Subject: Working loader crane for 1/14 trucks

Hello,

We supply radio-controlled 1/14 trucks to hobby drivers and show clubs. Our customers want to load with their trucks, not just drive them. Please design a working hydraulic knuckle-boom loader crane, with a separate outrigger for the truck's tail. We expect to sell 300 a year.

It must lift 1 kg at full reach with the boom level, and reach at least 580 mm from the slewing axis. It should slew through at least 300°, also on a floor that slopes 5°. With the load out to either side, on a level floor, the truck must not tip. The truck weighs about 6 kg without the crane and has a wheel track of 160 mm. A load left hanging at full reach may sink 20 mm a minute at most. Drivers also want two double-acting oil services at the boom tip, for a grab and a rotator.

The frame is 60 mm wide over its rails. We drill it for M3 screws, on a line about 70 mm above the ground. The crane's base may take up 125 mm of frame length behind the cab. With legs and arm stowed, nothing may be wider than 215 mm. The whole set may weigh 3.2 kg.

Power comes from the truck's three-cell, 11.1 V lithium pack, with 15 A at an XT30 socket and 1 A at a small red JST one. The receiver has ordinary three-pin servo sockets at 2.54 mm pitch, and the transmitter can mix channels.

The cranes will run in halls and on dry yards, at 10 to 35 °C. We do repairs ourselves, so our workshop must be able to change the moving seals without special presses.

We assume you have what any precision maker of small hydraulics has: CNC machining, grinding and gear cutting, with suppliers for castings, mouldings, forgings, extrusions, sheet metal, printing, springs, electronics and finishing.

Kind regards,
Purchasing, truck accessories

# The design

**What 1 kg does at the end of the arm**

I plan for a hook 677 mm from the shoulder pin and 565 mm from the elbow. The load alone then asks 9.81 × 0.677 = 6.6 N m of the shoulder and 5.5 N m of the elbow. With the arm's own weight I estimate 8.2 and 6.6 N m. These two moments size the cylinders and the pressure.

The slewing bearings see about 8 N m of tilt. On a 5° floor the slew drive must hold about 8 × sin 5° = 0.7 N m.

**An arm that reaches far and folds small**

The inner boom is 112 mm between pins. The outer boom carries five sliding sections of 85 mm stroke each. The shoulder stands 30 mm behind the slewing axis, so the reach is 112 + 140 + 425 − 30 = 647 mm. Four sections would reach 557 mm, which is too short.

The outer boom lies 35.5 mm beside the inner boom's plane. In the same plane it would meet the column when folding. Beside it, it folds back through 171° and stows across the truck. The price is a twist of about 0.34 N m from the hanging load. The roof over the heel's lugs, 4.5 mm thick, carries the far lug's share to the tube.

**Cylinders and knuckle linkages**

Working pressure is 3.5 MPa, and relief 4 MPa. A 16 mm bore gives 3.5 × 201 = 704 N. A rod pinned straight to the boom would lose its lever over such large angles, so each rod pushes a pin shared by two outer and two inner links.

| Joint | Position | Lever | Moment |
|---|---|---|---|
| Shoulder | level | 18.6 mm | 13.1 N m |
| Shoulder | lowest, −29° | 11.0 mm | 7.7 N m, of about 7.2 needed |
| Elbow | booms in line | 11.6 mm | 8.2 N m, of 6.6 needed |

A 14 mm bore would give only 539 N and 6.3 N m at the elbow, so 16 mm it is.

The shared pin is 4 mm across. A 42CrMo4 sleeve round it takes the bending, with a section modulus of about 17 mm³ against the pin's 6. The boom barrels are 7075 with 0.8 mm walls. At relief pressure their hoop stress is 4 × 16 / 1.6 = 40 MPa.

**The telescope**

Each section has its own cylinder of 5.5 mm bore, which pushes with 83 N and pulls with 58 N. All five share one valve, so the freest section moves first. Separate valves would fix the order, but would need eight more hoses through the column.

The sections are six-sided 6061 tubes with 1 mm walls, milled from bar and broached. Five extrusion dies are not justified for 300 pieces of each size. An acetal shoe at each section's rear end and a pad in the mouth round it keep metal off metal under a hanging load. Their play lets each stage droop about 0.2°.

**Slewing with the hoses inside**

Ten hoses must reach the arm. A ten-way rotary joint would turn endlessly, but needs many sealed passages in a small column. A hollow spindle with a 19 mm bore is simpler, and ±170° is enough. A dowel in an arc groove stops the turn before the hoses twist off.

Two 6805 bearings stand 18 mm apart between centres. The tilt loads each with 8 / 0.018 = 440 N, against a static rating of about 2.6 kN. The fixed gear is also the bearing sleeve. It is bonded into its housing, because a press fit would close the bearing seats.

A 1000:1 gearmotor gives 0.3 N m at 30 rpm. Its 17-tooth pinion on the 85-tooth gear makes that 1.5 N m peak and 36°/s. I rate it at 1 N m. The pinion's hub runs in the motor can, which keeps the tooth force off the motor's shaft.

**Keeping the truck upright**

On its wheels, the truck resists with 6 × 9.81 × 0.08 = 4.7 N m. The load alone tips it with 9.81 × (0.647 − 0.080) = 5.6 N m. The weights of the crane's base and arm largely cancel out, so the legs must spread.

Two slides set end to end in a 152 mm beam would have 76 mm each, too little for 100 mm of travel. Mine run side by side and pass each other, and 48 mm of each stays in the beam at full spread. The feet then stand 189 mm from the middle. There the truck resists with 11.1 N m against about 4.5 from the load alone.

Truck, crane and load weigh 94 N together. One jack pushes with 155 N. Front and rear jacks on one side share a valve, so no oil passes across the truck and the legs resist roll. Pitch is left to the wheels, which must stay on the floor.

**Oil, valves and current**

Seven services need seven valves. On the column they would save hoses, but the block is 74 mm wide and the column 30. The block therefore lies under the deck, between the frame cheeks. Each servo turns a rotary spool, and notches meter the oil over about 17° before its slots open.

The spools are hardened stainless steel, each ground to its own honed brass bore with 0.005 mm of play. That fit decides how fast a load sinks. Brass runs well against hard steel, but costs about 0.15 kg over aluminium.

The gear pump delivers 0.08 mL a turn, or 0.4 L/min at 5000 rpm. At relief pressure it needs about 0.065 N m, which is 7 A for a 1000 KV motor. The relief ball sits on a 1.5 mm hole, so 4 MPa lifts it against 7 N of spring. A non-return nipple keeps a load from driving the stopped pump backwards. The tank holds about 65 mL.

**Making 300 sets**

- **Column and both booms:** investment-cast A356. Their walls are 1.5 to 2 mm, round deep channels that would be slow to mill. The column and inner boom are open to the front, so that the wax tool can draw. Pin holes are reamed afterwards in jigs.
- **Cylinders:** turned, with all seals on 1 mm cord. A cone behind each mouth's thread leads the rings in.
- **Deck, beams, links and collars:** milled aluminium.
- **Fascia, back cover, keepers and hook:** laser-cut stainless steel.
- **Toolbox and control box:** printed PA12. Their shelves, hinges and posts would need costly moulds at this volume.

Bearings, motors, servos, speed controller, fittings and O-rings are bought.

**Leads, assembly and service**

Nine leads with servo plugs leave through a slot in the fascia: seven from the servos and one from each motor controller. The pump has a 15 A fuse, and the transmitter mixes its throttle so that it stands when all valves are centred. Four auxiliary hoses run through three trays to self-sealing couplers at the tip.

The slew motor goes into the column's foot first, so that the pinion slides into mesh as the column is lowered. The lower bearing and nut follow from below. Next come frame, control box, valves, tank, front legs and toolbox, then the booms, and last the rear outrigger. The second extension cylinder goes in before the first, which would cover its bracket's screw.

**Check against the brief**

- **1 kg at full reach:** met by calculation. The elbow has 24 % in hand before seal friction. At −29° the shoulder has only about 8 %, but at full reach the hook meets the floor before that.
- **Reach 580 mm:** met, 647 mm.
- **Slew 300°, 5° slope:** the angle is met, 340°. On the slope 1 N m stands against 0.7, before the drag of the twisted hoses, so that is to be tested. Over 0.3 N m of drag calls for a stronger gearmotor.
- **No tipping to the side:** to be tested. In roll it holds with all four legs spread, 11.1 against 4.5 N m, but the linked jacks leave pitch to the wheels, whose loads must first be worked out.
- **Sinking 20 mm a minute:** missed as modelled. I estimate 14 mm with oil at 40 °C, and more if a spool lies off centre. The load's own pressure pushes it there, which can double the gap at the port and, by the cube, leak eight times as much. The boom cylinders must therefore get load-holding valves, which the model lacks.
- **Two tip services:** met, with two valves and four couplers.
- **Frame and ground:** met. The front feet reach 54 to 94 mm below the brackets' underside, which stands 66 mm up. The rear feet reach 22 to 52 mm below their beam, which stands 44 mm up. The rear ears are 22 mm long, so that both screws sit side by side on the line, 12 mm apart. Ears of 12 mm would hold them one above the other, and need a second pair of holes in the frame, 10 mm above the line.
- **Base length 125 mm:** met for the base, 109 mm. Higher up, the inner boom's bend sweeps a 55 mm radius, so the cab needs that clearance. Behind a cab about 300 mm tall that makes 55 + 75 = 130 mm, 5 too many, so please tell us its height. If it is that tall, the toolbox must become 5 mm shorter.
- **Width 215 mm:** met, 195 mm over the set screws in the rear slides. The folded arm spans about 175 mm.
- **Mass 3.2 kg:** estimated at 2.6 kg, perhaps 2.8 with the brass block. To be weighed.
- **Supply:** met, at most about 7 A for the pump and 3 A for the servos from the XT30, and under 1 A for slewing and lamps from the JST: 0.3 + 4 × 0.02 = 0.38 A. The receiver needs nine free sockets, which you have yet to confirm.
- **10 to 35 °C:** to be tested, mainly suction with cold oil. A starved pump would need wider suction fittings.
- **Seal changes:** met. The seals sit behind threads or screwed plates, but the thread locker must be warmed first.

Weak spots remain. There are no load-holding valves at the cylinders, so a burst hose drops the load. Before release, the banjo bolt in each cylinder port that can bear load, the jacks' included, must get a throttle that lets the load down slowly. A trial with an opened hose must still find a bore that does this and lifts with cold oil. Until then a slow descent after a burst is missed, and the model doesn't have these throttles. The slew has no slip clutch, and a knock on the boom goes into its teeth. Their load in such a knock must be worked out before release, and a clutch added if they can't bear it. Retracting a level, loaded telescope is tight: the first section's pad and shoe carry about 290 N, which at a friction of 0.15 takes 43 of the 58 N of pull, before the arm's own weight and seal friction. This is to be tested; raising the boom first helps. If it stalls, the extension cylinders need a wider bore.

design.py (build123d, millimetres) builds the pieces and their assembly, and ends with product, the parts list, where each made piece names the folder of its shop programs. Part 1 of 4:

FILE: design.py
"""Hydraulic knuckle-boom loader crane for 1/14 trucks, with its rear outrigger."""

import cmath
import contextlib
import functools
import math
from collections import namedtuple

from build123d import *


X, Y, Z = Vector(1, 0, 0), Vector(0, 1, 0), Vector(0, 0, 1)
CUT, KEEP = Mode.SUBTRACT, Mode.INTERSECT
PITCH = {1.6: 0.35, 2: 0.4, 2.5: 0.45, 3: 0.5, 4: 0.7, 5: 0.8, 6: 1}
CLEAR = {1.6: 1.8, 2: 2.2, 2.5: 2.7, 3: 3.2}
PLAY, PRESS, TIGHT, GLUED, FINE, LAPPED = 0.04, 0.03, 0.02, 0.04, 0.01, 0.005
CORD, GROOVE_W, GROOVE_DEEP = 1, 1.3, 0.82  # O-rings and their grooves

# Base
BEAM_X, BEAM_Z = -16, 18
BEAM_W, BEAM_L, BEAM_H = 28, 152, 22
CHANNEL = (2.2, 12)  # each slide's way, from the beam's middle
PAD_AT, PAD_D, PAD_L, PAD_SEAT, PAD_SUNK = (-66, 5.3), 3.5, 4, 4, 3.4  # a rubber pad drags each slide, and has room to bulge in its seat
BEAM_SCREWS = (-68, -38, 38, 68)
STOP_Y, STOP_Z, SPREAD = 68, 5, 100
OVAL_AT, OVAL_SIZE, OVAL_T, OVAL_SCREWS = (-68, 6), (12, 6), 1, (-2.5, 2.5)
FRONT, BACK = BEAM_X - BEAM_W / 2, BEAM_X + BEAM_W / 2
DECK_Z, DECK_TOP, BAY_TOP, DECK_END, DECK_WING = 40, 52, 46, 56, 22
BAY, CHEEK_T, CHEEK_Z = 37, 5, 10
SIDE = BAY + CHEEK_T
DECK_SCREWS, BRACKET_BOLTS = (6, 44), (4, 36)
FRAME_W, BRACKET_X = 60, (-15, 55)  # fits a 1/14 truck frame, 60 wide, with M3 screws
FASCIA_T, FASCIA_SCREWS, FASCIA_Z, FASCIA_NOTCHES = 1, (-43, 0, 43), 46, (-63, 16, 59)
LEAD_SLOT = (-30, -12, 45)
SIDE_SCREWS = ((17, 23), (17, 34), (32, 28.5))
WIRE_HOLE, SUCTION, TANK_RETURN, DECK_HOLE, SPANNER_R = (5, 26), (29.5, 35.4), (49.5, 43), (15.5, 64.5), 4.5
SUCTION_PORT, SUCTION_HOSE, SUCTION_HOLE = 5, 6, 7.5  # M5 fittings and a 6 x 4 hose, wide enough for the pump to draw its full flow
RAIL_X, RAIL_Y, RAIL_H, RAIL_D, RAIL_BEND, RAIL_SUNK = -26.5, (-62, -34), 11, 2, 3, 4
CONSOLE_X, CONSOLE_Y, CONSOLE_SCREWS = (-23, -9), (-75, -41), (-72, -44)

# Slew
FLANGE_D, FOOT_Z, FOOT_T, SKIRT_H, SKIRT_BORE = 68, 77, 3.5, 8.5, 61
RING_R, RING_SCREWS = 32.2, 12
HOUSING_D, HOUSING_H, HOUSING_SCREW_R = 64, 16, 27
MODULE, PINION_TEETH, GEAR_TEETH, PINION_W = 0.5, 17, 85, 6
MOTOR_R = MODULE * (PINION_TEETH + GEAR_TEETH) / 2
SLEEVE_D, SLEEVE_PILOT, SLEEVE_Z, SLEEVE_H, GEAR_W = 41, 40, 50, 25, 5
BEARING = (25, 37, 7)  # 6805
SPINDLE_BORE, SPINDLE_THREAD, NUT_H, BOSS_H = 19, 24, 4, 8
SLEW_END = 170
CAN_D, CAN_BORE, CAN_H, CAN_FLOOR, CAP_H, MOTOR_SCREWS, MOTOR_WIRE_Z = 17, 15.8, 24.5, 1, 14, 4.5, 37
CAN_THREAD, CAN_SPIGOT, PINION_Z, HUB_D, HUB_L = 14, 3.4, -7.3, 5, 4.4

# Column, from the underside of its foot; inner boom, from the shoulder pin
PIN_D, BUSH_D, SLEEVE_BUSH_D = 4, 6, 7
KNEE_D, KNEE_R = 6, 4.6  # the sleeve on the pin that links and rod share, and the eyes round it
COLUMN_W, WALL, LUG = 15, 2, (10.5, 12.9)
RAM_FOOT, LINK_ROOT, SHOULDER = (21, 37), (-36.5, 117), (-30, 129)
COLUMN_BACK = ((-28, FOOT_T), (-40, 113))
COVER_T, COVER_Z, COVER_SCREWS, COVER_SCREW_Z = 0.8, (7, 90), (-10.5, 0, 10.5), 87
BOOM_IN, BOOM_OUT, BOOM_FACE = 13.2, 15.2, 15.7
BELLY, ELBOW_RAM_FOOT, ELBOW_ROOT, ELBOW = (8.5, 19), (-5.5, 18), (23.5, 106.5), (32.5, 107)
BOOM_BACK = ((-6.5, 1), (-20.5, 32), (8, 100.5), (17, 106))
LINK_Y, LINK_T, LINK_R, KEEPER_T, KEEPER_L = 17.4, 2.5, 4.4, 0.8, 7
SHOULDER_LINK, ELBOW_LINK, INNER_LINK, INNER_LINK_Y = 29.5, 23, 12.5, (5.2, 10.3)
SHOULDER_RANGE, ELBOW_RANGE = (-3, 102), (-46, 125)  # both end at the ends of their cylinder's stroke
SHOULDER_LEVER, ELBOW_LEVER = 12.7, 11.6  # the least under load: with the hook on the ground, and with the booms nearly in line

# Outer boom, from the elbow pin: x along it
HEEL_PIN = (11.5, 3.5)
HEEL_ROOF = ((19, 22), (9, 22), (1, 19), (-2, 14.5))
HEEL_CEILING, HEEL_FILLET = ((30, 17.5), (9.5, 17.5), (2, 14.5)), 1  # the roof's underside
TUBE_Y, TUBE_Z, TUBE_W, TUBE_H, TUBE_BEVEL, TUBE_WALL = 35.5, 15, 23, 29, 7.5, 1.5
TUBE_REAR, TUBE_MOUTH, JAW_END, JAW_Z, BORE_STOCK = (-15, 3), 115, 138, 18, 0.4
JAW_NOSE_Z, RIM_W, RIM_T = 13.5, 2.5, 0.6
STAGES, STAGE_WALL, STAGE_GAP, STAGE_REAR, SHOE_PLUG, SHOE_PIN = 5, 1, 0.15, 1.5, 3.8, 1.5
SECTION_R, WEAR_D, WEAR_PRESS, WEAR_T, WEAR_SUNK, WEAR_BACK = 1.6, 4, 0.08, 0.6, 0.5, 3  # a wear pad lies so far behind each mouth
COLLAR_T, COLLAR_STEP, COLLAR_W, COLLAR_Z, GRUB_Z = 4.5, 5.5, 12.5, (18.5, 30.6), 20.7
SEATS = ((-9, 35), (0, 36.5), (9, 35), (-5, 49.5), (5.5, 49.5))  # the extension cylinders, from the tube's middle
SEAT_X, EAR_R, EYE_R, LUG_Y, SPACER_L, BRACKET_REACH, SHIM_T = -16, 4.3, 3, 6.5, 3, (3.5, 14), 0.3
REEL_Y, REEL_Z, REEL_SCREWS, TAIL_SCREWS = 23.5, {0: 2, 2: 23, 4: 44}, (-2.5, 2.5), ((-12, 5.5), (-18, 5.5))
HOSE_D, HOSE_R, TRAY_T, TRAY_W, TRAY_L, TRAY_RIBS = 2.5, 7.6, 0.8, 13.5, 100, (-13, -41, -69, -97)
COUPLERS = ((12, 56), (19, 56), (12, 63), (19, 63))
MANIFOLD_X, MANIFOLD_PITCH, MANIFOLD_Y, MANIFOLD_Z, MANIFOLD_SCREWS = 25.5, 7, (13.5, 20), (13, 21), (29, 57)
HOOK_Z, HOOK_T, HOOK_DROP, HOOK_LUG = -3.5, 2, 14, (1, 6)
HOOK_PIN_D, HOOK_GAP = 3, 0.85  # an O-ring in the gap drags the hook lightly

# Cylinders, from the pin at their closed end
Ram = namedtuple("Ram", "outer bore rod thread pitch end gland floor mouth spigot head piston port port_z flat gland_flat")
BOOM_RAM = Ram(17.6, 16, 6, 17, 0.5, 4, 18.6, 10, 58, 7, 8, 5.4, 3, 6.6, 7.3, 8.7)
SLIDE_RAM = Ram(7.5, 5.5, 3, 6.5, 0.5, 2, 8, 18, 114, 7, 12.2, 4, 2, 7, 3.2, 3.5)
LEG_RAM = Ram(9.5, 7.5, 4, 8.5, 0.5, 3, 11, 10, 61.5, 7, 11, 4.5, 3, 7.5, 4.1, 4.9)
REAR_RAM = LEG_RAM._replace(floor=6, mouth=47.5, head=12.5, port_z=3.2)
REAR_FLANGE_D, REAR_FLANGE_T = 13.5, 1.5  # on the rear leg's gland
SPIGOT_THREAD, MOUTH_THREAD, MOUTH_DEEP, NOSE_THREAD = 3.3, 4.1, 4.6, 6
SPIGOT_SEAL = 1.25  # from a spigot's end; its groove stays past the mouth's cone when it is backed off a turn
BOOM_SHUT, EYE_NECK, EYE_W, FOOT_H, FOOT_D, FOOT_GAP, GLAND_PORT = 74.3, 8, 10, 6, 14, 2.5, 3
SHOULDER_RIM = 2.5  # on the shoulder's piston, it ends the lift
WORKING_MPA, RELIEF_MPA = 3.5, 4

# Legs, from the beam's underside
LEG_Y, PIVOT_Z, HEAD_T, LEG_FLAT, PIVOT_SEAT = 89, 9, 4, 3.5, 3
LEG_TAIL, LEG_FLAT_END, LOCK_R, LOCK_L = 10, 9.3, 6.5, 10  # a screw in the leg's tail locks it
REAR_X, REAR_Z, REAR_OUT, REAR_RING = 206, 38, 15, (-12, -7)
LID_T, BLOCK, EAR_L, EAR_HOLES, EAR_HOLE_Z = 5, (-20, 14, FRAME_W / 2 + WALL, 18), 22, (4, 16), 4  # the holes lie side by side, from the ear's end
GALLERIES = ((-8, 6, 9), (0, 14, 13.5))  # x, the y of its feed, and z
TREAD_T, TREAD_PITCH, TREAD_W, TREAD_DEEP, TREAD_SCREWS = 1.5, 7, 2.2, 0.4, (-54, 54)

# Valve block
VALVES, VALVE_PITCH, VALVE_Z, VALVE_H, VALVE_X, SPOOL_D, SPOOL_END = 7, 9, 26, 18, (34, 56), 5, 52
SEAL_X, PRESSURE_X, WORK_X, RETURN_X, WORK_Z = 36.7, 41.5, 45.5, 49.5, 5.5
WORK_D, SLOT_W, SLOT_DEEP, SLOT_R, NOTCH_W, NOTCH_R, NOTCH_OFF = 1.2, 3, 1, 0.8, 0.4, 3, 0.75
TANG_SLOT, TANG_PLAY = 1.6, 0.1
LEAD_IN_D, LEAD_IN_ANGLE = 5.6, 60  # the cone that leads a spool's O-ring into its bore
VALVE_SCREWS, PLATE_SCREWS = ((53, 20), (53, 32)), (20.5, 29.5)
SERVO_X, SERVO_EAR_X, SERVO_UP, SERVO_HOLES, PLATE_T, TANG_X = (9, 26), 22.2, 5, 12.2, 2.5, 30.5

# Tank, toolbox, pump, control box
TANK_X, TANK_Y, TANK_Z, TANK_WALL, TANK_LID_T, GASKET_T, TANK_SCREW_IN = (22, 62), (54, 86), (15, 94), 2.5, 2.5, 1, 2.6
FILLER, BREATHER = (36, 72), (49, 72)
BOX_X, BOX_Y, BOX_Z, BOX_WALL, BOX_RIM, SHELF_Z = (7, 75), (-86, -SIDE), (16, 97), 2, 5, 50
DOOR_X, DOOR_H, HINGE_Z, HINGE_OUT = (9.5, 72.5), 33, (50, 88.5), 2
MAGNET_D, MAGNET_L, CATCH_X, CATCH_DROP, CATCH_IN, CATCH_GAP = 3, 2, 68.9, 28, 1.2, 0.1
PUMP_AT, PUMP_FLANGE_T, PUMP_BODY_T, PUMP_COVER_T, PUMP_W, PUMP_SCREW, PUMP_PORT = (35, -59, 71), 5, 9, 12, 26, 10.3, 5
PUMP_MID, PUMP_MOTOR_SCREWS, PUMP_MOUNT, RELIEF_Z = -MODULE * PINION_TEETH / 2, 9.5, (-6, 10), 5.4
JOURNAL_D, JOURNAL_L, INLET_Z, PUMP_GEAR_W, TIP_PLAY, END_PLAY = 5, 2.5, 5, 3, 0.02, 0.015
PUMP_DOWEL, PUMP_DOWEL_L, PILOT_D, PILOT_L = (11.1, -6.6), 14, 8, 1
CASE_X, CASE_Y, CASE_H, CASE_WALL, CASE_SCREWS = (FRONT, DECK_WING), (44, 76), 32, 1.6, ((18, 48), (18, 72))
BOARD_AT, BOARD_SIZE, BOARD_HOLES = (-8, 60, 55), (38, 26), ((-16, -10), (16, 10))
LAMPS, MARKERS = ((-26, 35, 64), (13, 51, 82.5)), ((2.5, -86, 43), (-24.5, 76, 62))

SLEW, OUTER_TILT = 7, 27


# ---------------------------------------------------------------- features

Hole = namedtuple("Hole", "kind at way d depth pitch through")
FEATURES = {}


def piece(make):
    """Builds a piece once, and keeps its holes, threads and turned profile with it."""

    @functools.cache
    @functools.wraps(make)
    def built(*sizes):
        FEATURES.update(holes=[], threads=[], profile=None)
        part = make(*sizes)
        vars(part).update(FEATURES)
        return part

    return built


def aim(at, way, side=None):
    """The place at a point, with z along way and x along side."""
    return Location(Plane(origin=at, z_dir=way, x_dir=side))


def polar(r, degrees):
    return r * math.cos(math.radians(degrees)), r * math.sin(math.radians(degrees))


def belt(*pulleys):
    """The outline of a belt, anticlockwise round corners (u, v) and circles (u, v, r); a negative r is a hollow."""
    circles = [(complex(p[0], p[1]), p[2] if len(p) > 2 else 0) for p in pulleys]
    pairs = list(zip(circles, circles[1:] + circles[:1]))
    normals = [cmath.phase(b - a) - math.acos((ra - rb) / abs(b - a)) for (a, ra), (b, rb) in pairs]

    def spot(centre, r, angle):
        return (centre + cmath.rect(r, angle)).real, (centre + cmath.rect(r, angle)).imag

    with BuildSketch() as sketch:
        with BuildLine():
            for ((a, ra), (b, rb)), out, onward in zip(pairs, normals, normals[1:] + normals[:1]):
                Line(spot(a, ra, out), spot(b, rb, out))
                if rb:
                    sweep = (onward - out) % math.tau if rb > 0 else -((out - onward) % math.tau)
                    ThreePointArc(spot(b, rb, out), spot(b, rb, out + sweep / 2), spot(b, rb, onward))
        make_face()
    return sketch.sketch


def outline(*corners, r=0):
    """A polygon, anticlockwise, whose corners (u, v) or (u, v, radius) are rounded."""
    points, pulleys = [complex(c[0], c[1]) for c in corners], []
    for k, corner in enumerate(corners):
        radius, here = corner[2] if len(corner) > 2 else r, points[k]
        back, on = ((p - here) / abs(p - here) for p in (points[k - 1], points[(k + 1) % len(points)]))
        turn = cmath.phase(back / on)
        centre = here + (back + on) / abs(back + on) * radius / math.sin(abs(turn) / 2) if radius else here
        pulleys.append((centre.real, centre.imag, math.copysign(radius, turn)))
    return belt(*pulleys)


def panel(u0, u1, v0, v1, r=0):
    (u0, u1), (v0, v1) = sorted((u0, u1)), sorted((v0, v1))
    return outline((u0, v0), (u1, v0), (u1, v1), (u0, v1), r=r)


def disc(u, v, d):
    with BuildSketch() as sketch:
        with Locations((u, v)):
            Circle(d / 2)
    return sketch.sketch


def stripes(within, angle, pitch, width, count, middle=(0, 0)):
    """Slanted bands, clipped to an outline."""
    with BuildSketch() as sketch:
        with Locations(Location((*middle, 0), angle)):
            with GridLocations(0, pitch, 1, count):
                Rectangle(400, width)
        add(within, mode=KEEP)
    return sketch.sketch


def teeth(count):
    """An involute spur gear of 20 degrees with 0.06 of backlash; a tooth points along x."""
    pitch_r, angle = MODULE * count / 2, math.radians(20)
    base, root, tip = pitch_r * math.cos(angle), pitch_r - 1.25 * MODULE, pitch_r + MODULE

    def half(r):
        roll = math.acos(min(base / r, 1))
        return math.degrees((math.pi * MODULE / 2 - 0.06) / (2 * pitch_r) + math.tan(angle) - angle - math.tan(roll) + roll)

    with BuildSketch() as sketch:
        with BuildLine():
            for k in range(count):
                at, step = 360 * k / count, 360 / count
                for side in (-1, 1):
                    ThreePointArc(*(polar(r, at + side * half(r)) for r in (root, pitch_r, tip)))
                Line(polar(tip, at - half(tip)), polar(tip, at + half(tip)))
                Line(polar(root, at + half(root)), polar(root, at + step - half(root)))
        make_face()
    return sketch.sketch


def slab(sketch, axis, start, end, mode=Mode.ADD):
    """Extrudes a sketch between two levels of an axis. Its u and v are y, z along X; x, z along Y; x, y along Z."""
    low, high = sorted((start, end))
    plane = {"X": Plane.YZ.offset(low), "Y": Plane.XZ.offset(-high), "Z": Plane.XY.offset(low)}[axis]
    extrude(plane * sketch, high - low, dir=plane.z_dir, mode=mode)


def both_sides(sketch, start, end, mode=Mode.ADD):
    for side in (1, -1):
        slab(sketch, "Y", side * start, side * end, mode)


def channel(sketch, half, r):
    """Cuts a room between two side walls, with a fillet along them."""
    with BuildPart() as room:
        slab(sketch, "Y", -half, half)
        fillet(room.edges().filter_by(Axis.Y, reverse=True), r)
    add(room.part, mode=CUT)


def block(x0, x1, y0, y1, z0, z1, mode=Mode.ADD):
    with Locations(((x0 + x1) / 2, (y0 + y1) / 2, (z0 + z1) / 2)):
        Box(abs(x1 - x0), abs(y1 - y0), abs(z1 - z0), mode=mode)


def pegs(points, way, d, length, mode=Mode.ADD):
    with Locations(*(aim(at, way) for at in points)):
        Cylinder(d / 2, length, align=(Align.CENTER, Align.CENTER, Align.MIN), mode=mode)


def turn(*points):
    """Revolves a profile of (diameter, z) about z."""
    FEATURES["profile"] = [(d / 2, z) for d, z in points]
    with BuildSketch(Plane.XZ) as sketch:
        Polygon(*FEATURES["profile"], align=None)
    revolve(sketch.sketch, Axis.Z)


def groove(d, root, z):
    """The corners of an O-ring groove, as the profile rises past z."""
    return (d, z - GROOVE_W / 2), (root, z - GROOVE_W / 2), (root, z + GROOVE_W / 2), (d, z + GROOVE_W / 2)


def drill(points, way, d, depth, kind="drill", through=True, pitch=0):
    FEATURES["holes"] += [Hole(kind, Vector(at), way, d, depth, pitch, through) for at in points]
    pegs(points, way, d, depth, CUT)


def ream(points, way, d, depth, through=True):
    drill(points, way, d, depth, "ream", through)


def counterbore(points, way, d, depth):
    drill(points, way, d, depth, "flat", False)


def tap(points, way, d, depth, through=False, pitch=None):
    pitch = pitch or PITCH[d]
    drill(points, way, d, depth, "tap", through, pitch)
    FEATURES["threads"] += [{"male": False, "d": d, "pitch": pitch, "from": Vector(at), "to": Vector(at) + way * depth} for at in points]
    if not through:
        pegs(points, way, d - pitch, depth + 2 * pitch, CUT)


def thread(d, start, end, pitch=None, male=True):
    FEATURES["threads"].append({"male": male, "d": d, "pitch": pitch or PITCH[d], "from": Z * start, "to": Z * end})


# ---------------------------------------------------------------- base


@piece
def make_beam():
    """Two ways side by side, in which the leg slides pass each other."""
    with BuildPart() as p:
        block(-BEAM_W / 2, BEAM_W / 2, -BEAM_L / 2, BEAM_L / 2, 0, BEAM_H)
        for side in (1, -1):
            block(side * CHANNEL[0], side * CHANNEL[1], -BEAM_L / 2, BEAM_L / 2, WALL, BEAM_H, CUT)
        tap([(0, y, BEAM_H) for y in BEAM_SCREWS], -Z, 2.5, 7)
        tap([(-BEAM_W / 2, STOP_Y, STOP_Z)], X, 2, BEAM_W / 2 - CHANNEL[1], True)
        tap([(BEAM_W / 2, -STOP_Y, STOP_Z)], -X, 2, BEAM_W / 2 - CHANNEL[1], True)
        tap([(-BEAM_W / 2, OVAL_AT[0] + y, OVAL_AT[1]) for y in OVAL_SCREWS], X, 1.6, BEAM_W / 2 - CHANNEL[1], True)
    return p.part


@piece
def make_oval_plate():
    end = (OVAL_SIZE[0] - OVAL_SIZE[1]) / 2
    with BuildPart() as p:
        slab(belt((-end, 0, OVAL_SIZE[1] / 2), (end, 0, OVAL_SIZE[1] / 2)), "Z", 0, OVAL_T)
        pegs([(y, 0, 0) for y in OVAL_SCREWS], Z, CLEAR[1.6], OVAL_T, CUT)
    return p.part


DECK_BOLTS = [(BEAM_X, y) for y in BEAM_SCREWS] + [(x, side * (BAY + CHEEK_T / 2)) for side in (-1, 1) for x in DECK_SCREWS]
HOUSING_BOLTS = [polar(HOUSING_SCREW_R, 45 + 90 * k) for k in range(4)]
BOARD_BOLTS = [(BOARD_AT[0] + x, BOARD_AT[1] + y) for x, y in BOARD_HOLES]
CONSOLE_BOLTS = [(CONSOLE_X[0] + 2.6, y) for y in CONSOLE_SCREWS]


@piece
def make_deck():
    face, half, thick = FRONT + FASCIA_T, BEAM_L / 2, DECK_TOP - DECK_Z
    with BuildPart() as p:
        plan = outline((face, -half), (BACK, -half), (BACK, -SIDE, 4.5), (DECK_END, -SIDE), (DECK_END, SIDE), (DECK_WING, SIDE), (DECK_WING, half), (face, half))
        slab(plan, "Z", DECK_Z, DECK_TOP)
        slab(panel(BACK, DECK_END + 10, -BAY, BAY, 4.5), "Z", DECK_Z, BAY_TOP, CUT)
        block(face, BACK + 5, *LEAD_SLOT[:2], DECK_Z, LEAD_SLOT[2], CUT)
        pegs([(0, 0, DECK_Z)], Z, SLEEVE_PILOT, thick, CUT)
        drill([(*at, DECK_TOP) for at in DECK_BOLTS], -Z, CLEAR[2.5], thick)
        counterbore([(*at, DECK_TOP) for at in DECK_BOLTS[:4]], -Z, 4.8, 6)
        for x, y in DECK_BOLTS[4:]:
            slab(panel(x - 2.6, x + 2.6, math.copysign(BAY - 0.1, y), math.copysign(SIDE + 4, y), 2.5), "Z", DECK_TOP - 2.6, DECK_TOP, CUT)
        drill([(*at, DECK_Z) for at in HOUSING_BOLTS], Z, CLEAR[3], thick)
        counterbore([(*at, DECK_Z) for at in HOUSING_BOLTS], Z, 6, 9)
        drill([(*DECK_HOLE, DECK_TOP)], -Z, 7, thick)
        tap([(*at, DECK_TOP) for at in (*BOARD_BOLTS, *CONSOLE_BOLTS, *CASE_SCREWS)], -Z, 2, 4.5)
        drill([(RAIL_X, y, DECK_TOP) for y in RAIL_Y], -Z, RAIL_D + 0.05, RAIL_SUNK, through=False)
        tap([(face, y, FASCIA_Z) for y in FASCIA_SCREWS], X, 2, 4)
    return p.part


@piece
def make_cheek():
    """Carries the deck on a chassis bracket, and the valve block, tank or toolbox on its faces. Its slot takes a socket spanner for the block's fittings."""
    with BuildPart() as p:
        slab(belt((FRONT + 1, BEAM_Z - 5, 3), (DECK_END, CHEEK_Z), (DECK_END, DECK_Z), (BACK, DECK_Z), (BACK, BEAM_Z), (FRONT + 1, BEAM_Z)), "Y", 0, CHEEK_T)
        slab(disc(BACK - 0.7, BEAM_Z + 0.7, 4.4), "Y", 0, CHEEK_T, CUT)
        slab(panel(FRONT + 7, BACK - 6, BEAM_Z - 5.5, BEAM_Z + 4, 2.2), "Y", 0, CHEEK_T, CUT)
        slab(belt((PRESSURE_X, VALVE_Z, SPANNER_R), (RETURN_X, VALVE_Z, SPANNER_R)), "Y", 0, CHEEK_T, CUT)
        block(RETURN_X, DECK_END, 0, CHEEK_T, VALVE_Z - 2.6, VALVE_Z + 2.6, CUT)
        drill([(FRONT + 1, 0, BEAM_Z - 5)], Y, 2.5, CHEEK_T)
        drill([(WIRE_HOLE[0], 0, WIRE_HOLE[1])], Y, 9, CHEEK_T)
        drill([(SUCTION[0], 0, SUCTION[1])], Y, SUCTION_HOLE, CHEEK_T)
        drill([(x, 0, z) for x, z in VALVE_SCREWS], Y, CLEAR[2.5], CHEEK_T)
        tap([(x, 0, z) for x, z in SIDE_SCREWS], Y, 3, CHEEK_T, True)
        tap([(x, CHEEK_T / 2, DECK_Z) for x in DECK_SCREWS], -Z, 2.5, 6)
        tap([(x, CHEEK_T / 2, CHEEK_Z) for x in BRACKET_BOLTS], Z, 2.5, 5)
    return p.part


BRACKET_MID, BRACKET_L = sum(BRACKET_X) / 2, BRACKET_X[1] - BRACKET_X[0]


@piece
def make_chassis_bracket():
    """An angle that hangs the crane on the frame rail."""
    wide = SIDE - FRAME_W / 2
    with BuildPart() as p:
        slab(outline((0, 0), (0, -CHEEK_Z), (WALL, -CHEEK_Z), (WALL, -WALL), (wide, -WALL), (wide, 0)), "X", -BRACKET_L / 2, BRACKET_L / 2)
        drill([(x - BRACKET_MID, wide - CHEEK_T / 2, 0) for x in BRACKET_BOLTS], -Z, CLEAR[2.5], WALL)
        drill([(x, 0, -6) for x in (-26, 26)], Y, CLEAR[3], WALL)
    return p.part


@piece
def make_fascia():
    with BuildPart() as p:
        slab(panel(-BEAM_L / 2, BEAM_L / 2, DECK_Z, DECK_TOP), "Z", 0, FASCIA_T)
        for y in FASCIA_NOTCHES:
            block(y - 6, y + 6, DECK_Z, DECK_Z + 3, 0, FASCIA_T, CUT)
        block(*LEAD_SLOT[:2], DECK_Z, LEAD_SLOT[2], 0, FASCIA_T, CUT)
        pegs([(y, FASCIA_Z, 0) for y in FASCIA_SCREWS], Z, 2.4, FASCIA_T, CUT)
    return p.part


@piece
def make_console():
    """The operator's station; its levers are dummies, as the radio works the valves."""
    (x0, x1), (y0, y1) = CONSOLE_X, CONSOLE_Y
    levers = [(x1 - 4, y0 + 7 + 4 * k, 4) for k in range(6)]
    with BuildPart() as p:
        slab(panel(x0, x1, y0, y1, 1), "Z", 0, 2)
        slab(outline((x0 + 5, 2), (x1, 2), (x1, 5), (x0 + 7, 5)), "Y", y0 + 4, y1 - 4)
        pegs(levers, Z, 2, 5)
        pegs([(x, y, 8) for x, y, _ in levers], Z, 2.8, 2)
        pegs([(*at, 0) for at in CONSOLE_BOLTS], Z, 2.4, 2, CUT)
    return p.part


@piece
def make_guard_rail():
    span = RAIL_Y[1] - RAIL_Y[0]
    with BuildPart() as p:
        with BuildLine():
            FilletPolyline((0, 0, -RAIL_SUNK), (0, 0, RAIL_H), (0, span, RAIL_H), (0, span, -RAIL_SUNK), radius=RAIL_BEND)
        with BuildSketch(Plane.XY.offset(-RAIL_SUNK)):
            Circle(RAIL_D / 2)
        sweep()
    return p.part


# ---------------------------------------------------------------- slew


@piece
def make_slew_housing():
    """Its arc groove, ends the turn before the hoses twist off."""
    edge = HOUSING_H - 0.5
    with BuildPart() as p:
        turn((SLEEVE_D, 0), (HOUSING_D, 0), (HOUSING_D, edge), (HOUSING_D - 1, HOUSING_H), (SLEEVE_D + 1, HOUSING_H), (SLEEVE_D, edge))
        with BuildSketch(Plane.XY.offset(HOUSING_H)):
            with BuildLine():
                path = CenterArc((0, 0), MOTOR_R, 90 - SLEW_END + STOP_END, 2 * (SLEW_END - STOP_END))
            SlotArc(path, STOP_GROOVE)
        extrude(amount=-3, mode=CUT)
        tap([(*at, 0) for at in HOUSING_BOLTS], Z, 3, 7.5)
        tap([(HOUSING_D / 2, 0, 6)], -X, 3, (HOUSING_D - SLEEVE_D) / 2, True)
    return p.part


STOP_GROOVE, STOP_PIN = 4.6, 4
STOP_END = math.degrees((STOP_GROOVE - STOP_PIN) / 2 / MOTOR_R)


@piece
def make_slew_gear():
    """The fixed gear, which is the sleeve of both slew bearings too. It is bonded in the housing, as a press would close their seats."""
    seat, wide, outside = BEARING[1] - FINE, BEARING[2], SLEEVE_D - GLUED
    tip, pilot, neck = MODULE * (GEAR_TEETH + 2), DECK_TOP - SLEEVE_Z, SLEEVE_H - GEAR_W
    with BuildPart() as p:
        turn((seat + 0.6, 0), (SLEEVE_PILOT - 0.1, 0), (SLEEVE_PILOT - 0.1, pilot), (SLEEVE_D - 0.5, pilot), (outside, pilot + 0.6), (outside, neck), (tip, neck), (tip, SLEEVE_H),
             (seat + 0.6, SLEEVE_H), (seat, SLEEVE_H - 0.3), (seat, SLEEVE_H - wide), (34, SLEEVE_H - wide), (34, wide), (seat, wide), (seat, 0.3))
        slab(disc(0, 0, tip + 2) - teeth(GEAR_TEETH), "Z", neck, SLEEVE_H, CUT)
        counterbore([(outside / 2, 0, pilot + 6)], -X, 3.1, 1.5)
    return p.part


@piece
def make_spindle():
    """Hollow for the hoses. The inner rings slide on, and the nut clamps them; z is 0 at the column's foot."""
    journal, collar = BEARING[0] - FINE, SLEEVE_Z + SLEEVE_H - FOOT_Z
    seat, root = collar - SLEEVE_H, SPINDLE_THREAD - 1.4
    low, high = seat - NUT_H - 0.5, BOSS_H - 0.5
    with BuildPart() as p:
        turn((SPINDLE_BORE + 1.4, low), (root, low), (SPINDLE_THREAD, low + 0.7), (SPINDLE_THREAD, seat - 0.5), (root, seat - 0.5), (root, seat + 1), (journal - 0.5, seat + 1), (journal, seat + 1.6),
             (journal, collar), (28.5, collar), (28.5, 0), (root, 0), (root, 1.5), (SPINDLE_THREAD, 1.5), (SPINDLE_THREAD, high - 0.7), (root, high),
             (SPINDLE_BORE + 1.4, high), (SPINDLE_BORE, high - 0.7), (SPINDLE_BORE, low + 0.7))
        thread(SPINDLE_THREAD, low, seat - 0.5, 1)
        thread(SPINDLE_THREAD, high, 1.5, 1)
    return p.part


@piece
def make_bearing_spacer():
    bore, length = BEARING[0] + 0.2, SLEEVE_H - 2 * BEARING[2]
    with BuildPart() as p:
        turn((bore, 0), (28.5, 0), (28.5, length), (bore + 0.6, length), (bore, length - 0.3))
    return p.part


@piece
def make_spindle_nut():
    """Tightened by a pin spanner."""
    with BuildPart() as p:
        turn((SPINDLE_THREAD, 0), (33, 0), (34, 0.5), (34, NUT_H - 0.6), (28.5, NUT_H - 0.6), (28.5, NUT_H), (SPINDLE_THREAD, NUT_H))
        thread(SPINDLE_THREAD, 0, NUT_H, 1, male=False)
        drill([(*polar(14.7, 90 * k), 0) for k in range(4)], Z, 2, 2, through=False)
    return p.part


RING_BOLTS = [polar(RING_R, 360 * (k + 0.5) / RING_SCREWS) for k in range(RING_SCREWS)]


@piece
def make_skirt():
    with BuildPart() as p:
        turn((SKIRT_BORE, 0), (FLANGE_D - 0.8, 0), (FLANGE_D, 0.4), (FLANGE_D, SKIRT_H), (SKIRT_BORE, SKIRT_H))
        tap([(*at, SKIRT_H) for at in RING_BOLTS], -Z, 1.6, 3.5)
    return p.part


SHAFT_D, SHAFT_FLAT = 3, 1  # the D shafts of both motors


def d_bore():
    return disc(0, 0, SHAFT_D + 0.05) & panel(-2, SHAFT_FLAT + 0.025, -2, 2)


@piece
def make_pinion():
    """Its hub runs in the motor can, and takes the tooth force off the motor's shaft."""
    d, tip, top = HUB_D - 0.03, MODULE * (PINION_TEETH + 2), PINION_W + HUB_L
    with BuildPart() as p:
        turn((0, 0), (tip, 0), (tip, PINION_W), (d, PINION_W), (d, top - 0.3), (d - 0.6, top), (0, top))
        slab(disc(0, 0, tip + 2) - teeth(PINION_TEETH), "Z", 0, PINION_W, CUT)
        slab(d_bore(), "Z", 0, top, CUT)
    return p.part


@piece
def make_motor_can():
    """It screws into the column's foot before that is lowered, so that the pinion slides into mesh."""
    root, end, ears = CAN_THREAD - 0.7, -CAN_SPIGOT, [(x, 0, -CAN_SPIGOT) for x in (-MOTOR_SCREWS, MOTOR_SCREWS)]
    with BuildPart() as p:
        turn((HUB_D, end), (root, end), (CAN_THREAD, end + 0.35), (CAN_THREAD, -1), (root, -1), (root, 0), (CAN_D, 0), (CAN_D, CAN_H), (CAN_BORE, CAN_H), (CAN_BORE, CAN_FLOOR), (HUB_D, CAN_FLOOR))
        thread(CAN_THREAD, end, -1, 0.5)
        drill(ears, Z, CLEAR[1.6], CAN_SPIGOT + CAN_FLOOR)
        counterbore(ears, Z, 3.2, CAN_SPIGOT + CAN_FLOOR - 2)
    return p.part


@piece
def make_motor_cap():
    lip, wire = CAN_BORE + 2 * PRESS, MOTOR_WIRE_Z - FOOT_T - CAN_H
    with BuildPart() as p:
        turn((14, -3), (lip - 0.4, -3), (lip, -2.5), (lip, 0), (CAN_D - 0.6, 0), (CAN_D - 0.6, 1), (CAN_D, 1), (CAN_D, 2.5), (CAN_D - 0.6, 2.5), (CAN_D - 0.6, 3.5), (CAN_D, 3.5),
             (CAN_D, CAP_H - 0.6), (CAN_D - 1.2, CAP_H), (0, CAP_H), (0, CAP_H - 1.5), (14, CAP_H - 1.5))
        drill([(0, CAN_D / 2, wire)], -Y, 3, 2)
    return p.part


# ---------------------------------------------------------------- column and inner boom


def column_back(z, inward=0):
    """The point of the column's back at a height, or so far in front of it."""
    (x0, z0), (x1, z1) = COLUMN_BACK
    return x0 + (x1 - x0) * (z - z0) / (z1 - z0) + inward, z


BACK_UP = Vector(COLUMN_BACK[1][0] - COLUMN_BACK[0][0], 0, COLUMN_BACK[1][1] - COLUMN_BACK[0][1]).normalized()
BACK_IN = Y.cross(BACK_UP)
COVER_BOLTS = [(column_back(COVER_SCREW_Z)[0], y, COVER_SCREW_Z) for y in COVER_SCREWS]
BACK_TOP, HEAD_Z = 109.5, 102


def column_room():
    """The channel, open to the front, as side views with their half widths."""
    low = outline(column_back(BOSS_H, WALL), (15, BOSS_H), (15, FOOT_T), (60, FOOT_T), (60, HEAD_Z), column_back(HEAD_Z, WALL))
    head = outline(column_back(HEAD_Z, WALL), (60, HEAD_Z), (60, 150), (-60, 150), (-60, BACK_TOP), column_back(BACK_TOP, WALL))
    hatch = outline(column_back(20, -1), column_back(20, 4), column_back(74, 4), column_back(74, -1))
    return (low, COLUMN_W - WALL), (head, LUG[0]), (hatch, 9)


@piece
def make_column(cast=False):
    with BuildPart() as p:
        slab(belt(COLUMN_BACK[0], (26, FOOT_T), (*RAM_FOOT, 5.5), (17, 68.5, -22), (-17.5, 100), (*SHOULDER, 5.5), (*LINK_ROOT, 4.3), COLUMN_BACK[1]), "Y", -COLUMN_W, COLUMN_W)
        both_sides(outline(column_back(FOOT_T), column_back(FOOT_T, 6), column_back(70, 6), column_back(72, 11), column_back(88, 11), column_back(90)), COLUMN_W, COLUMN_W + 0.6)
        both_sides(disc(*column_back(94, 6), 4), COLUMN_W, COLUMN_W + 1)
        both_sides(disc(*RAM_FOOT, 9), COLUMN_W, BOOM_FACE)
        both_sides(disc(*LINK_ROOT, 8), COLUMN_W, LINK_Y - 0.2)
        both_sides(outline((-45, 123), (-33, 121.8), (-18, 106), (0, 106), (0, 150), (-45, 150)), LUG[1], 20, CUT)
        for x, lean, height, reach in ((-19, -6, 54, 25.5), (-12, 0, 21, 27), (17, 0, 19, 27)):
            rib = outline((x - 0.8, FOOT_T), (x + 0.8, FOOT_T), (x + 0.8 + lean, FOOT_T + height), (x - 0.8 + lean, FOOT_T + height))
            for side in (1, -1):
                corners = [(14, FOOT_T), (reach, FOOT_T), (reach, FOOT_T + 2), *([(reach - 6, FOOT_T + 17)] if lean else []), (COLUMN_W, FOOT_T + height), (14, FOOT_T + height)]
                with BuildPart(mode=Mode.PRIVATE) as gusset:
                    slab(outline(*[(side * y, z) for y, z in corners][::side]), "X", -40, 40)
                    slab(rib, "Y", -40, 40, KEEP)
                add(gusset.part)
        low, *openings = column_room()
        channel(*low, 1)
        for room, half in openings:
            slab(room, "Y", -half, half, CUT)
        pegs([(0, 0, -0.5 * cast)], Z, FLANGE_D, FOOT_T + 0.5 * cast)
        if not cast:
            tap([(0, 0, 0)], Z, SPINDLE_THREAD, BOSS_H, True, 1)
            drill([(*at, 0) for at in RING_BOLTS], Z, CLEAR[1.6], FOOT_T)
            tap([(0, -MOTOR_R, 0)], Z, CAN_THREAD, FOOT_T, True, 0.5)
            ream([(0, MOTOR_R, 0)], Z, STOP_PIN - TIGHT, FOOT_T)
            drill([(0, -COLUMN_W, MOTOR_WIRE_Z)], Y, 3, WALL)
            for (x, z), d, half in ((RAM_FOOT, PIN_D, BOOM_FACE), (LINK_ROOT, PIN_D, LINK_Y - 0.2), (SHOULDER, BUSH_D, LUG[1])):
                ream([(x, -half, z)], Y, d, 2 * half)
            tap(COVER_BOLTS, BACK_IN, 1.6, WALL, True)
    return p.part


COVER_L = (COVER_Z[1] - COVER_Z[0]) / BACK_UP.Z


@piece
def make_back_cover():
    """Closes the hose hatch in the column's back; its screws stand on y = 0."""
    top = (COVER_Z[1] - COVER_SCREW_Z) / BACK_UP.Z
    with BuildPart() as p:
        slab(panel(-COLUMN_W + 0.5, COLUMN_W - 0.5, top - COVER_L, top, 1), "Z", 0, COVER_T)
        pegs([(y, 0, 0) for y in COVER_SCREWS], Z, CLEAR[1.6], COVER_T, CUT)
    return p.part


@piece
def make_cross_tube():
    half = LUG[0] - 0.15
    with BuildPart() as p:
        turn((4.1, -half), (6.5, -half), (6.5, half), (4.1, half))
    return p.part


def boom_side():
    return belt((0, 0, 5.5), (*BELLY, 6.2), (26, 37, -18), (13, 62), (37, 82, -20), (*ELBOW, 5), (*ELBOW_ROOT, 4.4), BOOM_BACK[3], BOOM_BACK[2], BOOM_BACK[1])


def boom_room():
    """The inner boom's channel, open to the front, in side view."""
    return outline((-20, -20), (70, -20), (70, 130), (17, 130), (17, 103.6), (9.6, 99.1), (-18.3, 32), (-5.6, 4), (-20, 4))


def boom_window():
    """The arched window for the hoses, seen from behind."""
    return belt((-10.5, -5), (10.5, -5), (0, 15, 10.5))


@piece
def make_inner_boom(cast=False):
    doublers = (
        (outline((-30, -10), (30, -10), (30, 62), (10, 52), (-3.5, 45, 2.5), (-12, 58), (-30, 58)), BOOM_FACE),
        (outline((-14.4, 50), (-5.8, 36, 3), (9, 45), (10, 52), (-3.5, 45, 2.5), (-12, 58), (-30, 58), (-30, 50)), BOOM_FACE + 0.5),
        (outline((-10, 75), (1, 84), (13, 95, 2), (16, 78), (50, 78), (50, 120), (-10, 120)), BOOM_FACE),
    )
    with BuildPart() as p:
        slab(boom_side(), "Y", -BOOM_OUT, BOOM_OUT)
        for plate, face in doublers:
            both_sides(plate & boom_side(), BOOM_OUT, face)
        both_sides(disc(-5.3, 42, 4), BOOM_FACE, BOOM_FACE + 1)
        both_sides(disc(*ELBOW_ROOT, 7), BOOM_OUT, LINK_Y - 0.2)
        channel(boom_room(), BOOM_IN, 0.8)
        slab(boom_window(), "X", -30, 0, CUT)
        if not cast:
            ream([(x, -BOOM_FACE, z) for x, z in ((0, 0), BELLY, ELBOW_RAM_FOOT, ELBOW)], Y, PIN_D, 2 * BOOM_FACE)
            ream([(ELBOW_ROOT[0], 0.2 - LINK_Y, ELBOW_ROOT[1])], Y, PIN_D, 2 * LINK_Y - 0.4)
    return p.part


@piece
def make_outer_link(length):
    """Its boss, at the rod's end, lies clear round the knee sleeve, and only spaces the inner link."""
    waist, boss = 14, LINK_Y - LUG[0]
    reach = math.sqrt((waist + LINK_R) ** 2 - (waist + 3.2) ** 2) + 0.5
    hollows = [(reach, -waist - 3.2, -waist), (length - reach, -waist - 3.2, -waist)]
    with BuildPart() as p:
        slab(belt((0, 0, LINK_R), *hollows, (length, 0, LINK_R), *((x, -y, r) for x, y, r in hollows[::-1])), "Z", 0, LINK_T)
        pegs([(length, 0, LINK_T)], Z, KNEE_D + 2, boss)
        counterbore([(length, 0, LINK_T + boss)], -Z, KNEE_D + 0.2, boss)
        ream([(0, 0, LINK_T), (length, 0, LINK_T)], -Z, PIN_D, LINK_T)
        tap([(x, 0, LINK_T) for x in (KEEPER_L, length - KEEPER_L)], -Z, 1.6, LINK_T, True)
    return p.part


@piece
def make_inner_link():
    thick = INNER_LINK_Y[1] - INNER_LINK_Y[0]
    with BuildPart() as p:
        slab(belt((0, 0, 3.8), (INNER_LINK, 0, KNEE_R)), "Z", 0, thick)
        ream([(0, 0, thick)], -Z, PIN_D, thick)
        ream([(INNER_LINK, 0, thick)], -Z, KNEE_D, thick)
    return p.part


KNEE_L = 2 * LINK_Y - 0.2


@piece
def make_knee_sleeve():
    """It bridges the outer links and takes the bending, so that their pin is only in shear."""
    d = KNEE_D - PLAY
    with BuildPart() as p:
        turn((0, 0), (d - 0.6, 0), (d, 0.3), (d, KNEE_L - 0.3), (d - 0.6, KNEE_L), (0, KNEE_L))
        ream([(0, 0, KNEE_L)], -Z, PIN_D, KNEE_L)
    return p.part


def keeper_end(face):
    """A pin's end beyond a face: the groove for its keeper, and a chamfered land."""
    d, top = PIN_D - PLAY, face + KEEPER_T + 0.05
    return (d, face - 0.05), (2.9, face - 0.05), (2.9, top), (d, top), (d, top + 0.6), (d - 0.6, top + 0.9), (0, top + 0.9)


@piece
def make_link_pin():
    face = LINK_Y + LINK_T
    with BuildPart() as p:
        turn((0, -face - 1.1), (5.4, -face - 1.1), (6, -face - 0.8), (6, -face - 0.1), (PIN_D - PLAY, -face - 0.1), *keeper_end(face))
    return p.part


@piece
def make_heel_pin():
    with BuildPart() as p:
        turn((0, -LUG[1]), (PIN_D - 0.7, -LUG[1]), (PIN_D - PLAY, -LUG[1] + 0.4), *keeper_end(LUG[1]))
    return p.part


@piece
def make_boom_pin():
    end = BOOM_FACE + 0.1
    with BuildPart() as p:
        turn((0, -BOOM_FACE - 1), (5.4, -BOOM_FACE - 1), (6, -BOOM_FACE - 0.7), (6, -BOOM_FACE), (PIN_D - PLAY, -BOOM_FACE), (PIN_D - PLAY, end - 0.3), (PIN_D - 0.5, end), (0, end))
        tap([(0, 0, end)], -Z, 2.5, 5)
    return p.part


@piece
def make_keeper():
    """A fork in the pin's groove, with a screw in its tail."""
    with BuildPart() as p:
        slab(belt((0, 0, 3.6), (KEEPER_L, 0, 2.2)), "Z", 0, KEEPER_T)
        slab(belt((-5, 0, 1.55), (0, 0, 1.55)), "Z", 0, KEEPER_T, CUT)
        pegs([(KEEPER_L, 0, 0)], Z, CLEAR[1.6], KEEPER_T, CUT)
    return p.part


def bush(d, length):
    turn((0, 0), (d - 0.4, 0), (d - GLUED, 0.4), (d - GLUED, length), (0, length))
    ream([(0, 0, length)], -Z, PIN_D, length)


@piece
def make_pivot_bush():
    with BuildPart() as p:
        bush(BUSH_D, LUG[1] - LUG[0])
    return p.part


TRUNNION_L = 2 * (COLUMN_W - WALL) - 0.6


@piece
def make_trunnion():
    """Bonded in a boom cylinder's eye, it takes the bending off the pin."""
    with BuildPart() as p:
        bush(SLEEVE_BUSH_D, TRUNNION_L)
    return p.part


# ---------------------------------------------------------------- outer boom and telescope


def hexagon_corners(inset, middle=0):
    """The boom's six-sided section, so far inside its skin."""
    half, low, high = TUBE_W / 2 - inset, TUBE_Z - TUBE_H / 2 + inset, TUBE_Z + TUBE_H / 2 - inset
    bevel = TUBE_BEVEL - inset * (2 - math.sqrt(2))
    return [(middle + y, z) for y, z in ((bevel - half, low), (half - bevel, low), (half, low + bevel), (half, high), (-half, high), (-half, low + bevel))]


def hexagon(inset, middle=0):
    return outline(*hexagon_corners(inset, middle), r=SECTION_R)


def skin(stage):
    """How far the outside of a sliding section lies inside the boom's skin."""
    return TUBE_WALL + STAGE_GAP + (stage - 1) * (STAGE_WALL + STAGE_GAP)


def collar_x(stage):
    return TUBE_MOUTH - COLLAR_T + stage * COLLAR_STEP


def section_x(stage):
    return STAGE_REAR + (stage - 1) * COLLAR_STEP


def wear_seat(stage, middle=0):
    """The place of the pad on which the next section rides, on the floor of the boom or of a section, from its own origin."""
    x = SECTION_L if stage else collar_x(1) + COLLAR_T
    return Vector(x - WEAR_BACK, middle, TUBE_Z - TUBE_H / 2 + skin(stage + 1) - STAGE_GAP)


def heel_room():
    """The room between the heel's lugs. The roof over it carries the far lug's load across to the tube."""
    return outline((-20, -20), (30, -20), *HEEL_CEILING, (-20, HEEL_ROOF[-1][1]))


def mouth_rim():
    """The raised edge on each side, down the mouth and along the jaw."""
    back, low, high = TUBE_MOUTH - RIM_W, TUBE_Z - TUBE_H / 2 + TUBE_BEVEL + 1, TUBE_Z + TUBE_H / 2 - 2
    return outline((back, low), (TUBE_MOUTH, low), (TUBE_MOUTH, JAW_Z - RIM_W), (JAW_END - RIM_W, JAW_NOSE_Z - RIM_W + 0.5), (JAW_END - RIM_W, low), (JAW_END, low), (JAW_END, high), (back, high))

@piece
def make_outer_boom(cast=False):
    near, far, top, bottom = TUBE_Y - TUBE_W / 2, TUBE_Y + TUBE_W / 2, TUBE_Z + TUBE_H / 2, TUBE_Z - TUBE_H / 2
    seat_y, seat_z = TUBE_Y + SEATS[0][0], SEATS[0][1]
    link_pin = (complex(*ELBOW_ROOT) - complex(*ELBOW)) * cmath.rect(1, math.radians(ELBOW_RANGE[0] - OUTER_TILT))  # where it lies in the heel's back when the booms are in line
    with BuildPart() as p:
        slab(hexagon(0, TUBE_Y), "X", TUBE_REAR[0], JAW_END)
        slab(mouth_rim(), "Y", near - RIM_T, far + RIM_T)
        slab(outline((TUBE_REAR[1], bottom), (JAW_END, bottom), (JAW_END, JAW_NOSE_Z, 5), (TUBE_MOUTH, JAW_Z), (TUBE_MOUTH, top), (TUBE_REAR[0], top)), "Y", 0, 60, KEEP)
        slab(belt((0, 0, 5), (*HEEL_PIN, 4.5), (19, 13), *HEEL_ROOF, (link_pin.real, link_pin.imag, -2.5)), "Y", -LUG[1], LUG[1])
        channel(heel_room(), LUG[0], HEEL_FILLET)
        slab(outline((2.5, 11.5), (19, 11.5), *HEEL_ROOF), "Y", LUG[1], near)
        block(19, MANIFOLD_X + 5.5 * MANIFOLD_PITCH + 1, MANIFOLD_Y[1], near + 1, *MANIFOLD_Z)
        slab(belt((near - RIM_T, top - 2), (seat_y + EAR_R, top - 2), (seat_y, seat_z, EAR_R)), "X", collar_x(0), TUBE_MOUTH)
        slab(belt((TUBE_REAR[0], top - 4), (SEAT_X + 4.5, top - 4), (SEAT_X + 4.5, top), (SEAT_X, seat_z, 3.3)), "Y", seat_y - LUG_Y, seat_y - LUG_Y + 1.5)
        block(TUBE_REAR[0], SEAT_X + 4.5, seat_y - LUG_Y, near + 2, top - 4, top)
        block(collar_x(0), TUBE_MOUTH, TUBE_Y, TUBE_Y + REEL_Y, REEL_Z[0] - 4.7, REEL_Z[0] + 4.7)
        block(collar_x(0), TUBE_MOUTH, TUBE_Y, far + RIM_T, REEL_Z[0], bottom + TUBE_BEVEL + 1)
        slab(hexagon(TUBE_WALL + BORE_STOCK * cast, TUBE_Y), "X", TUBE_REAR[0] - 5, JAW_END + 5, CUT)
        if not cast:
            ream([(0, -LUG[1], 0)], Y, BUSH_D, 2 * LUG[1])
            ream([(HEEL_PIN[0], -LUG[1], HEEL_PIN[1])], Y, PIN_D, 2 * LUG[1])
            tap([(HEEL_PIN[0], -LUG[1], HEEL_PIN[1] + KEEPER_L)], Y, 1.6, LUG[1] - LUG[0], True)
            tap([(x, MANIFOLD_Y[1], sum(MANIFOLD_Z) / 2) for x in MANIFOLD_SCREWS], Y, 2, near + TUBE_WALL - MANIFOLD_Y[1], True)
            drill([(-6, *MANIFOLD_ENDS[0][1:])], X, 3.5, 25)
            drill([(SEAT_X, seat_y - LUG_Y, seat_z)], Y, 3, 1.5)  # wide, as the cap is turned up to a turn to face it
            counterbore([wear_seat(0, TUBE_Y)], -Z, WEAR_D, WEAR_SUNK)
            tap([(TUBE_MOUTH, seat_y, seat_z)], -X, NOSE_THREAD, COLLAR_T, True, SLIDE_RAM.pitch)
            tap([(collar_x(0) + COLLAR_T / 2, TUBE_Y + REEL_Y, REEL_Z[0] + z) for z in REEL_SCREWS], -Y, 2, 6)
    return p.part


SECTION_L = collar_x(1) + COLLAR_T - section_x(1)


def shoe_pin(stage, inward=0):
    return SHOE_PLUG / 2, 0, TUBE_Z + TUBE_H / 2 - skin(stage) - inward


@piece
def make_section(stage):
    """Milled from bar."""
    half, roof = TUBE_W / 2 - skin(stage), TUBE_Z + TUBE_H / 2 - skin(stage)
    with BuildPart() as p:
        slab(hexagon(skin(stage)) - hexagon(skin(stage) + STAGE_WALL), "X", 0, SECTION_L)
        for side in (1, -1):
            drill([(SECTION_L - COLLAR_T / 2, side * half, GRUB_Z)], -side * Y, 2.1, STAGE_WALL + SECTION_R)
        drill([shoe_pin(stage)], -Z, SHOE_PIN + 0.05, STAGE_WALL)
        if stage < STAGES:  # the pad's seat is sunk through the roof, where the collar covers it
            seat = wear_seat(stage)
            counterbore([(seat.X, 0, roof)], -Z, WEAR_D, roof - seat.Z + WEAR_SUNK)
    return p.part


@piece
def make_shoe(stage):
    """Pinned in a section's rear end, it glides in the section round it; its keel is cut away to pass the wear pad."""
    with BuildPart() as p:
        slab(hexagon(skin(stage) - STAGE_GAP + 0.05), "X", -1.5, 0)
        block(-1.5, 0, -TUBE_W / 2, TUBE_W / 2, 0, TUBE_Z - TUBE_H / 2 + skin(stage), CUT)
        slab(hexagon(skin(stage) + STAGE_WALL - 0.04), "X", 0, SHOE_PLUG)
        drill([(SHOE_PLUG, 0, TUBE_Z - 1)], -X, 4, SHOE_PLUG + 1.5)
        drill([shoe_pin(stage, STAGE_WALL - 0.04)], -Z, SHOE_PIN + 0.05, 3.1, through=False)
    return p.part


@piece
def make_wear_pad():
    """Pressed into its seat, where the section that glides on it keeps it."""
    with BuildPart() as p:
        turn((0, 0), (WEAR_D + WEAR_PRESS, 0), (WEAR_D + WEAR_PRESS, WEAR_T), (0, WEAR_T))
    return p.part


def grub_sides(stage):
    return (-1,) if stage == 2 else (-1, 1)


@piece
def make_collar(stage):
    """Takes the rod of its own cylinder and the gland of the next; every second one carries a hose reel."""
    w, (low, high) = COLLAR_W, COLLAR_Z
    rod, gland = (*SEATS[stage - 1], EYE_R), (*SEATS[stage % STAGES], EAR_R)
    reel = REEL_Z.get(stage, 0)
    shape = {
        1: [(w, low), (w, high), (EAR_R, high), gland, rod, (-w, high), (-w, low)],
        2: [(REEL_Y, low), (REEL_Y, reel + 4.7), (w + 2, reel + 4.7), gland, rod, (-EYE_R, high), (-w, high), (-w, low)],
        3: [(w, low), (w, high), rod, (3, high + 2.5, -2.5), (-1, high + 2.5, -2.5), (-3.5, 42), gland, (-w, high), (-w, low)],
        4: [(w, low), (w, high), (8, high + 2, -2), (8, reel - 6.7, -2), (REEL_Y, reel - 4.7), (REEL_Y, reel + 4.7), (w, reel + 4.7), gland, rod, (-w, high), (-w, low)],
        5: [(-w, 8), (-4, 0.5), (HOOK_LUG[0], 0.5), *((y, HOOK_Z - 3) for y in HOOK_LUG), (HOOK_LUG[1], 2), (w, 8), (w, 50), (19, 56, 3.5), (19, 63, 3.5), (12, 63, 3.5), (4, 53.5), (0, 45), (-8, 44), (-w, high)],
    }[stage]
    with BuildPart() as p:
        slab(belt(*shape), "X", 0, COLLAR_T)
        if 1 < stage < STAGES:
            slab(hexagon(skin(1)) & panel(-w, w, 0, low + 1), "X", 0, COLLAR_T)
        slab(hexagon(skin(stage) - 0.04), "X", 0, COLLAR_T, CUT)
        drill([(COLLAR_T, *rod[:2])], -X, CLEAR[2], COLLAR_T)
        if stage < STAGES:
            tap([(COLLAR_T, *gland[:2])], -X, NOSE_THREAD, COLLAR_T, True, SLIDE_RAM.pitch)
        else:
            tap([(COLLAR_T, y, z) for y, z in COUPLERS], -X, 3, COLLAR_T, True)
            tap([(COLLAR_T / 2, HOOK_LUG[0], HOOK_Z)], Y, 2, HOOK_LUG[1] - HOOK_LUG[0], True)
        for side in grub_sides(stage):
            tap([(COLLAR_T / 2, side * w, GRUB_Z)], -side * Y, 2, w - TUBE_W / 2 + skin(stage) - 0.04, True)
        if reel:
            tap([(COLLAR_T / 2, REEL_Y, reel + z) for z in REEL_SCREWS], -Y, 2, 6)
    return p.part


@piece
def make_ram_bracket(reach):
    """Guards the closed ends of two extension cylinders; the lower one's toe glides on the boom."""
    with BuildPart() as p:
        slab(belt((0, 0, 3.5), (-5.5, 3.5), (-5.5, -6.7), (-2.5, -6.7)), "Y", -3.5, -2)
        block(-5.5, -4, -2, reach, -3.5, 3.5)
        drill([(0, -3.5, 0)], Y, CLEAR[2], 1.5)
    return p.part


TRAY_IN, TRAY_OUT, TRAY_LIP, TRAY_FLOOR, TRAY_NOSE, TRAY_EAR, TRAY_WEB, RIB_W = 9, 9 + TRAY_T, 8.5, 3, -9.5, 4, -5, 2.5
TRAY_EAR_CORNERS = ((TRAY_NOSE, TRAY_WEB), (TRAY_EAR, TRAY_WEB), (TRAY_EAR, 5), (-5, 5), (TRAY_NOSE + 1, TRAY_FLOOR - 2 * TRAY_T), (TRAY_NOSE, TRAY_FLOOR - 2 * TRAY_T))


@piece
def make_hose_tray():
    """A trough for the upper run of hoses, with hooks for the lower; the origin is on the reel's axis."""
    t, w, inner, outer, floor = TRAY_T, TRAY_W, TRAY_IN, TRAY_OUT, TRAY_FLOOR
    with BuildPart() as p:
        slab(outline((0, -outer, 2 * t), (w, -outer, 2 * t), (w, floor - 1), (w - t, floor - 1), (w - t, -inner, t), (t, -inner, t), (t, floor, t), (w, floor, 2 * t), (w, TRAY_LIP), (w - t, TRAY_LIP),
                     (w - t, floor + t, t), (0, floor + t, 2 * t)), "X", -TRAY_L, TRAY_NOSE)
        edges = [TRAY_NOSE, *(x + side * RIB_W / 2 for x in TRAY_RIBS for side in (1, -1)), -TRAY_L]
        for start, end in zip(edges[::2], edges[1::2]):
            block(start, end, 0, w, -outer, TRAY_WEB, CUT)
            block(start, end, w / 2, w, -outer, floor - 0.5, CUT)
        slab(outline(*TRAY_EAR_CORNERS), "Y", 0, t)
        pegs([(0, 0, z) for z in REEL_SCREWS], Y, CLEAR[2], t, CUT)
        pegs([(*at, floor) for at in TAIL_SCREWS], Z, CLEAR[2], t, CUT)
    return p.part


@piece
def make_hose_reel():
    """Its tail, under the tray's floor, takes the tray's sway off the thin ear."""
    screws, drum, end, under = [(0, TRAY_W, z) for z in REEL_SCREWS], HOSE_R - HOSE_D / 2 - 0.1, TAIL_SCREWS[-1][0] - 2.5, -2
    tail = belt((0, 0, drum), (-6.6, TRAY_FLOOR + 1.7, -1.7), (end, TRAY_FLOOR), (end, under), (-7.2, under - 1.7, -1.7))
    with BuildPart() as p:
        slab(disc(0, 0, 2 * drum), "Y", TRAY_T, TRAY_W)
        slab(disc(0, 0, 17), "Y", TRAY_W - 1.3, TRAY_W)
        slab(tail, "Y", 2 * TRAY_T + 0.1, 9)
        slab(tail & disc(0, 0, 17), "Y", 9, TRAY_W)
        drill(screws, -Y, CLEAR[2], TRAY_W - TRAY_T)
        counterbore(screws, -Y, 4, 2.2)
        tap([(*at, TRAY_FLOOR) for at in TAIL_SCREWS], -Z, 2, TRAY_FLOOR + 2, True)
    return p.part


MANIFOLD_PORTS = [(MANIFOLD_X + k * MANIFOLD_PITCH, sum(MANIFOLD_Y) / 2) for k in range(6)]
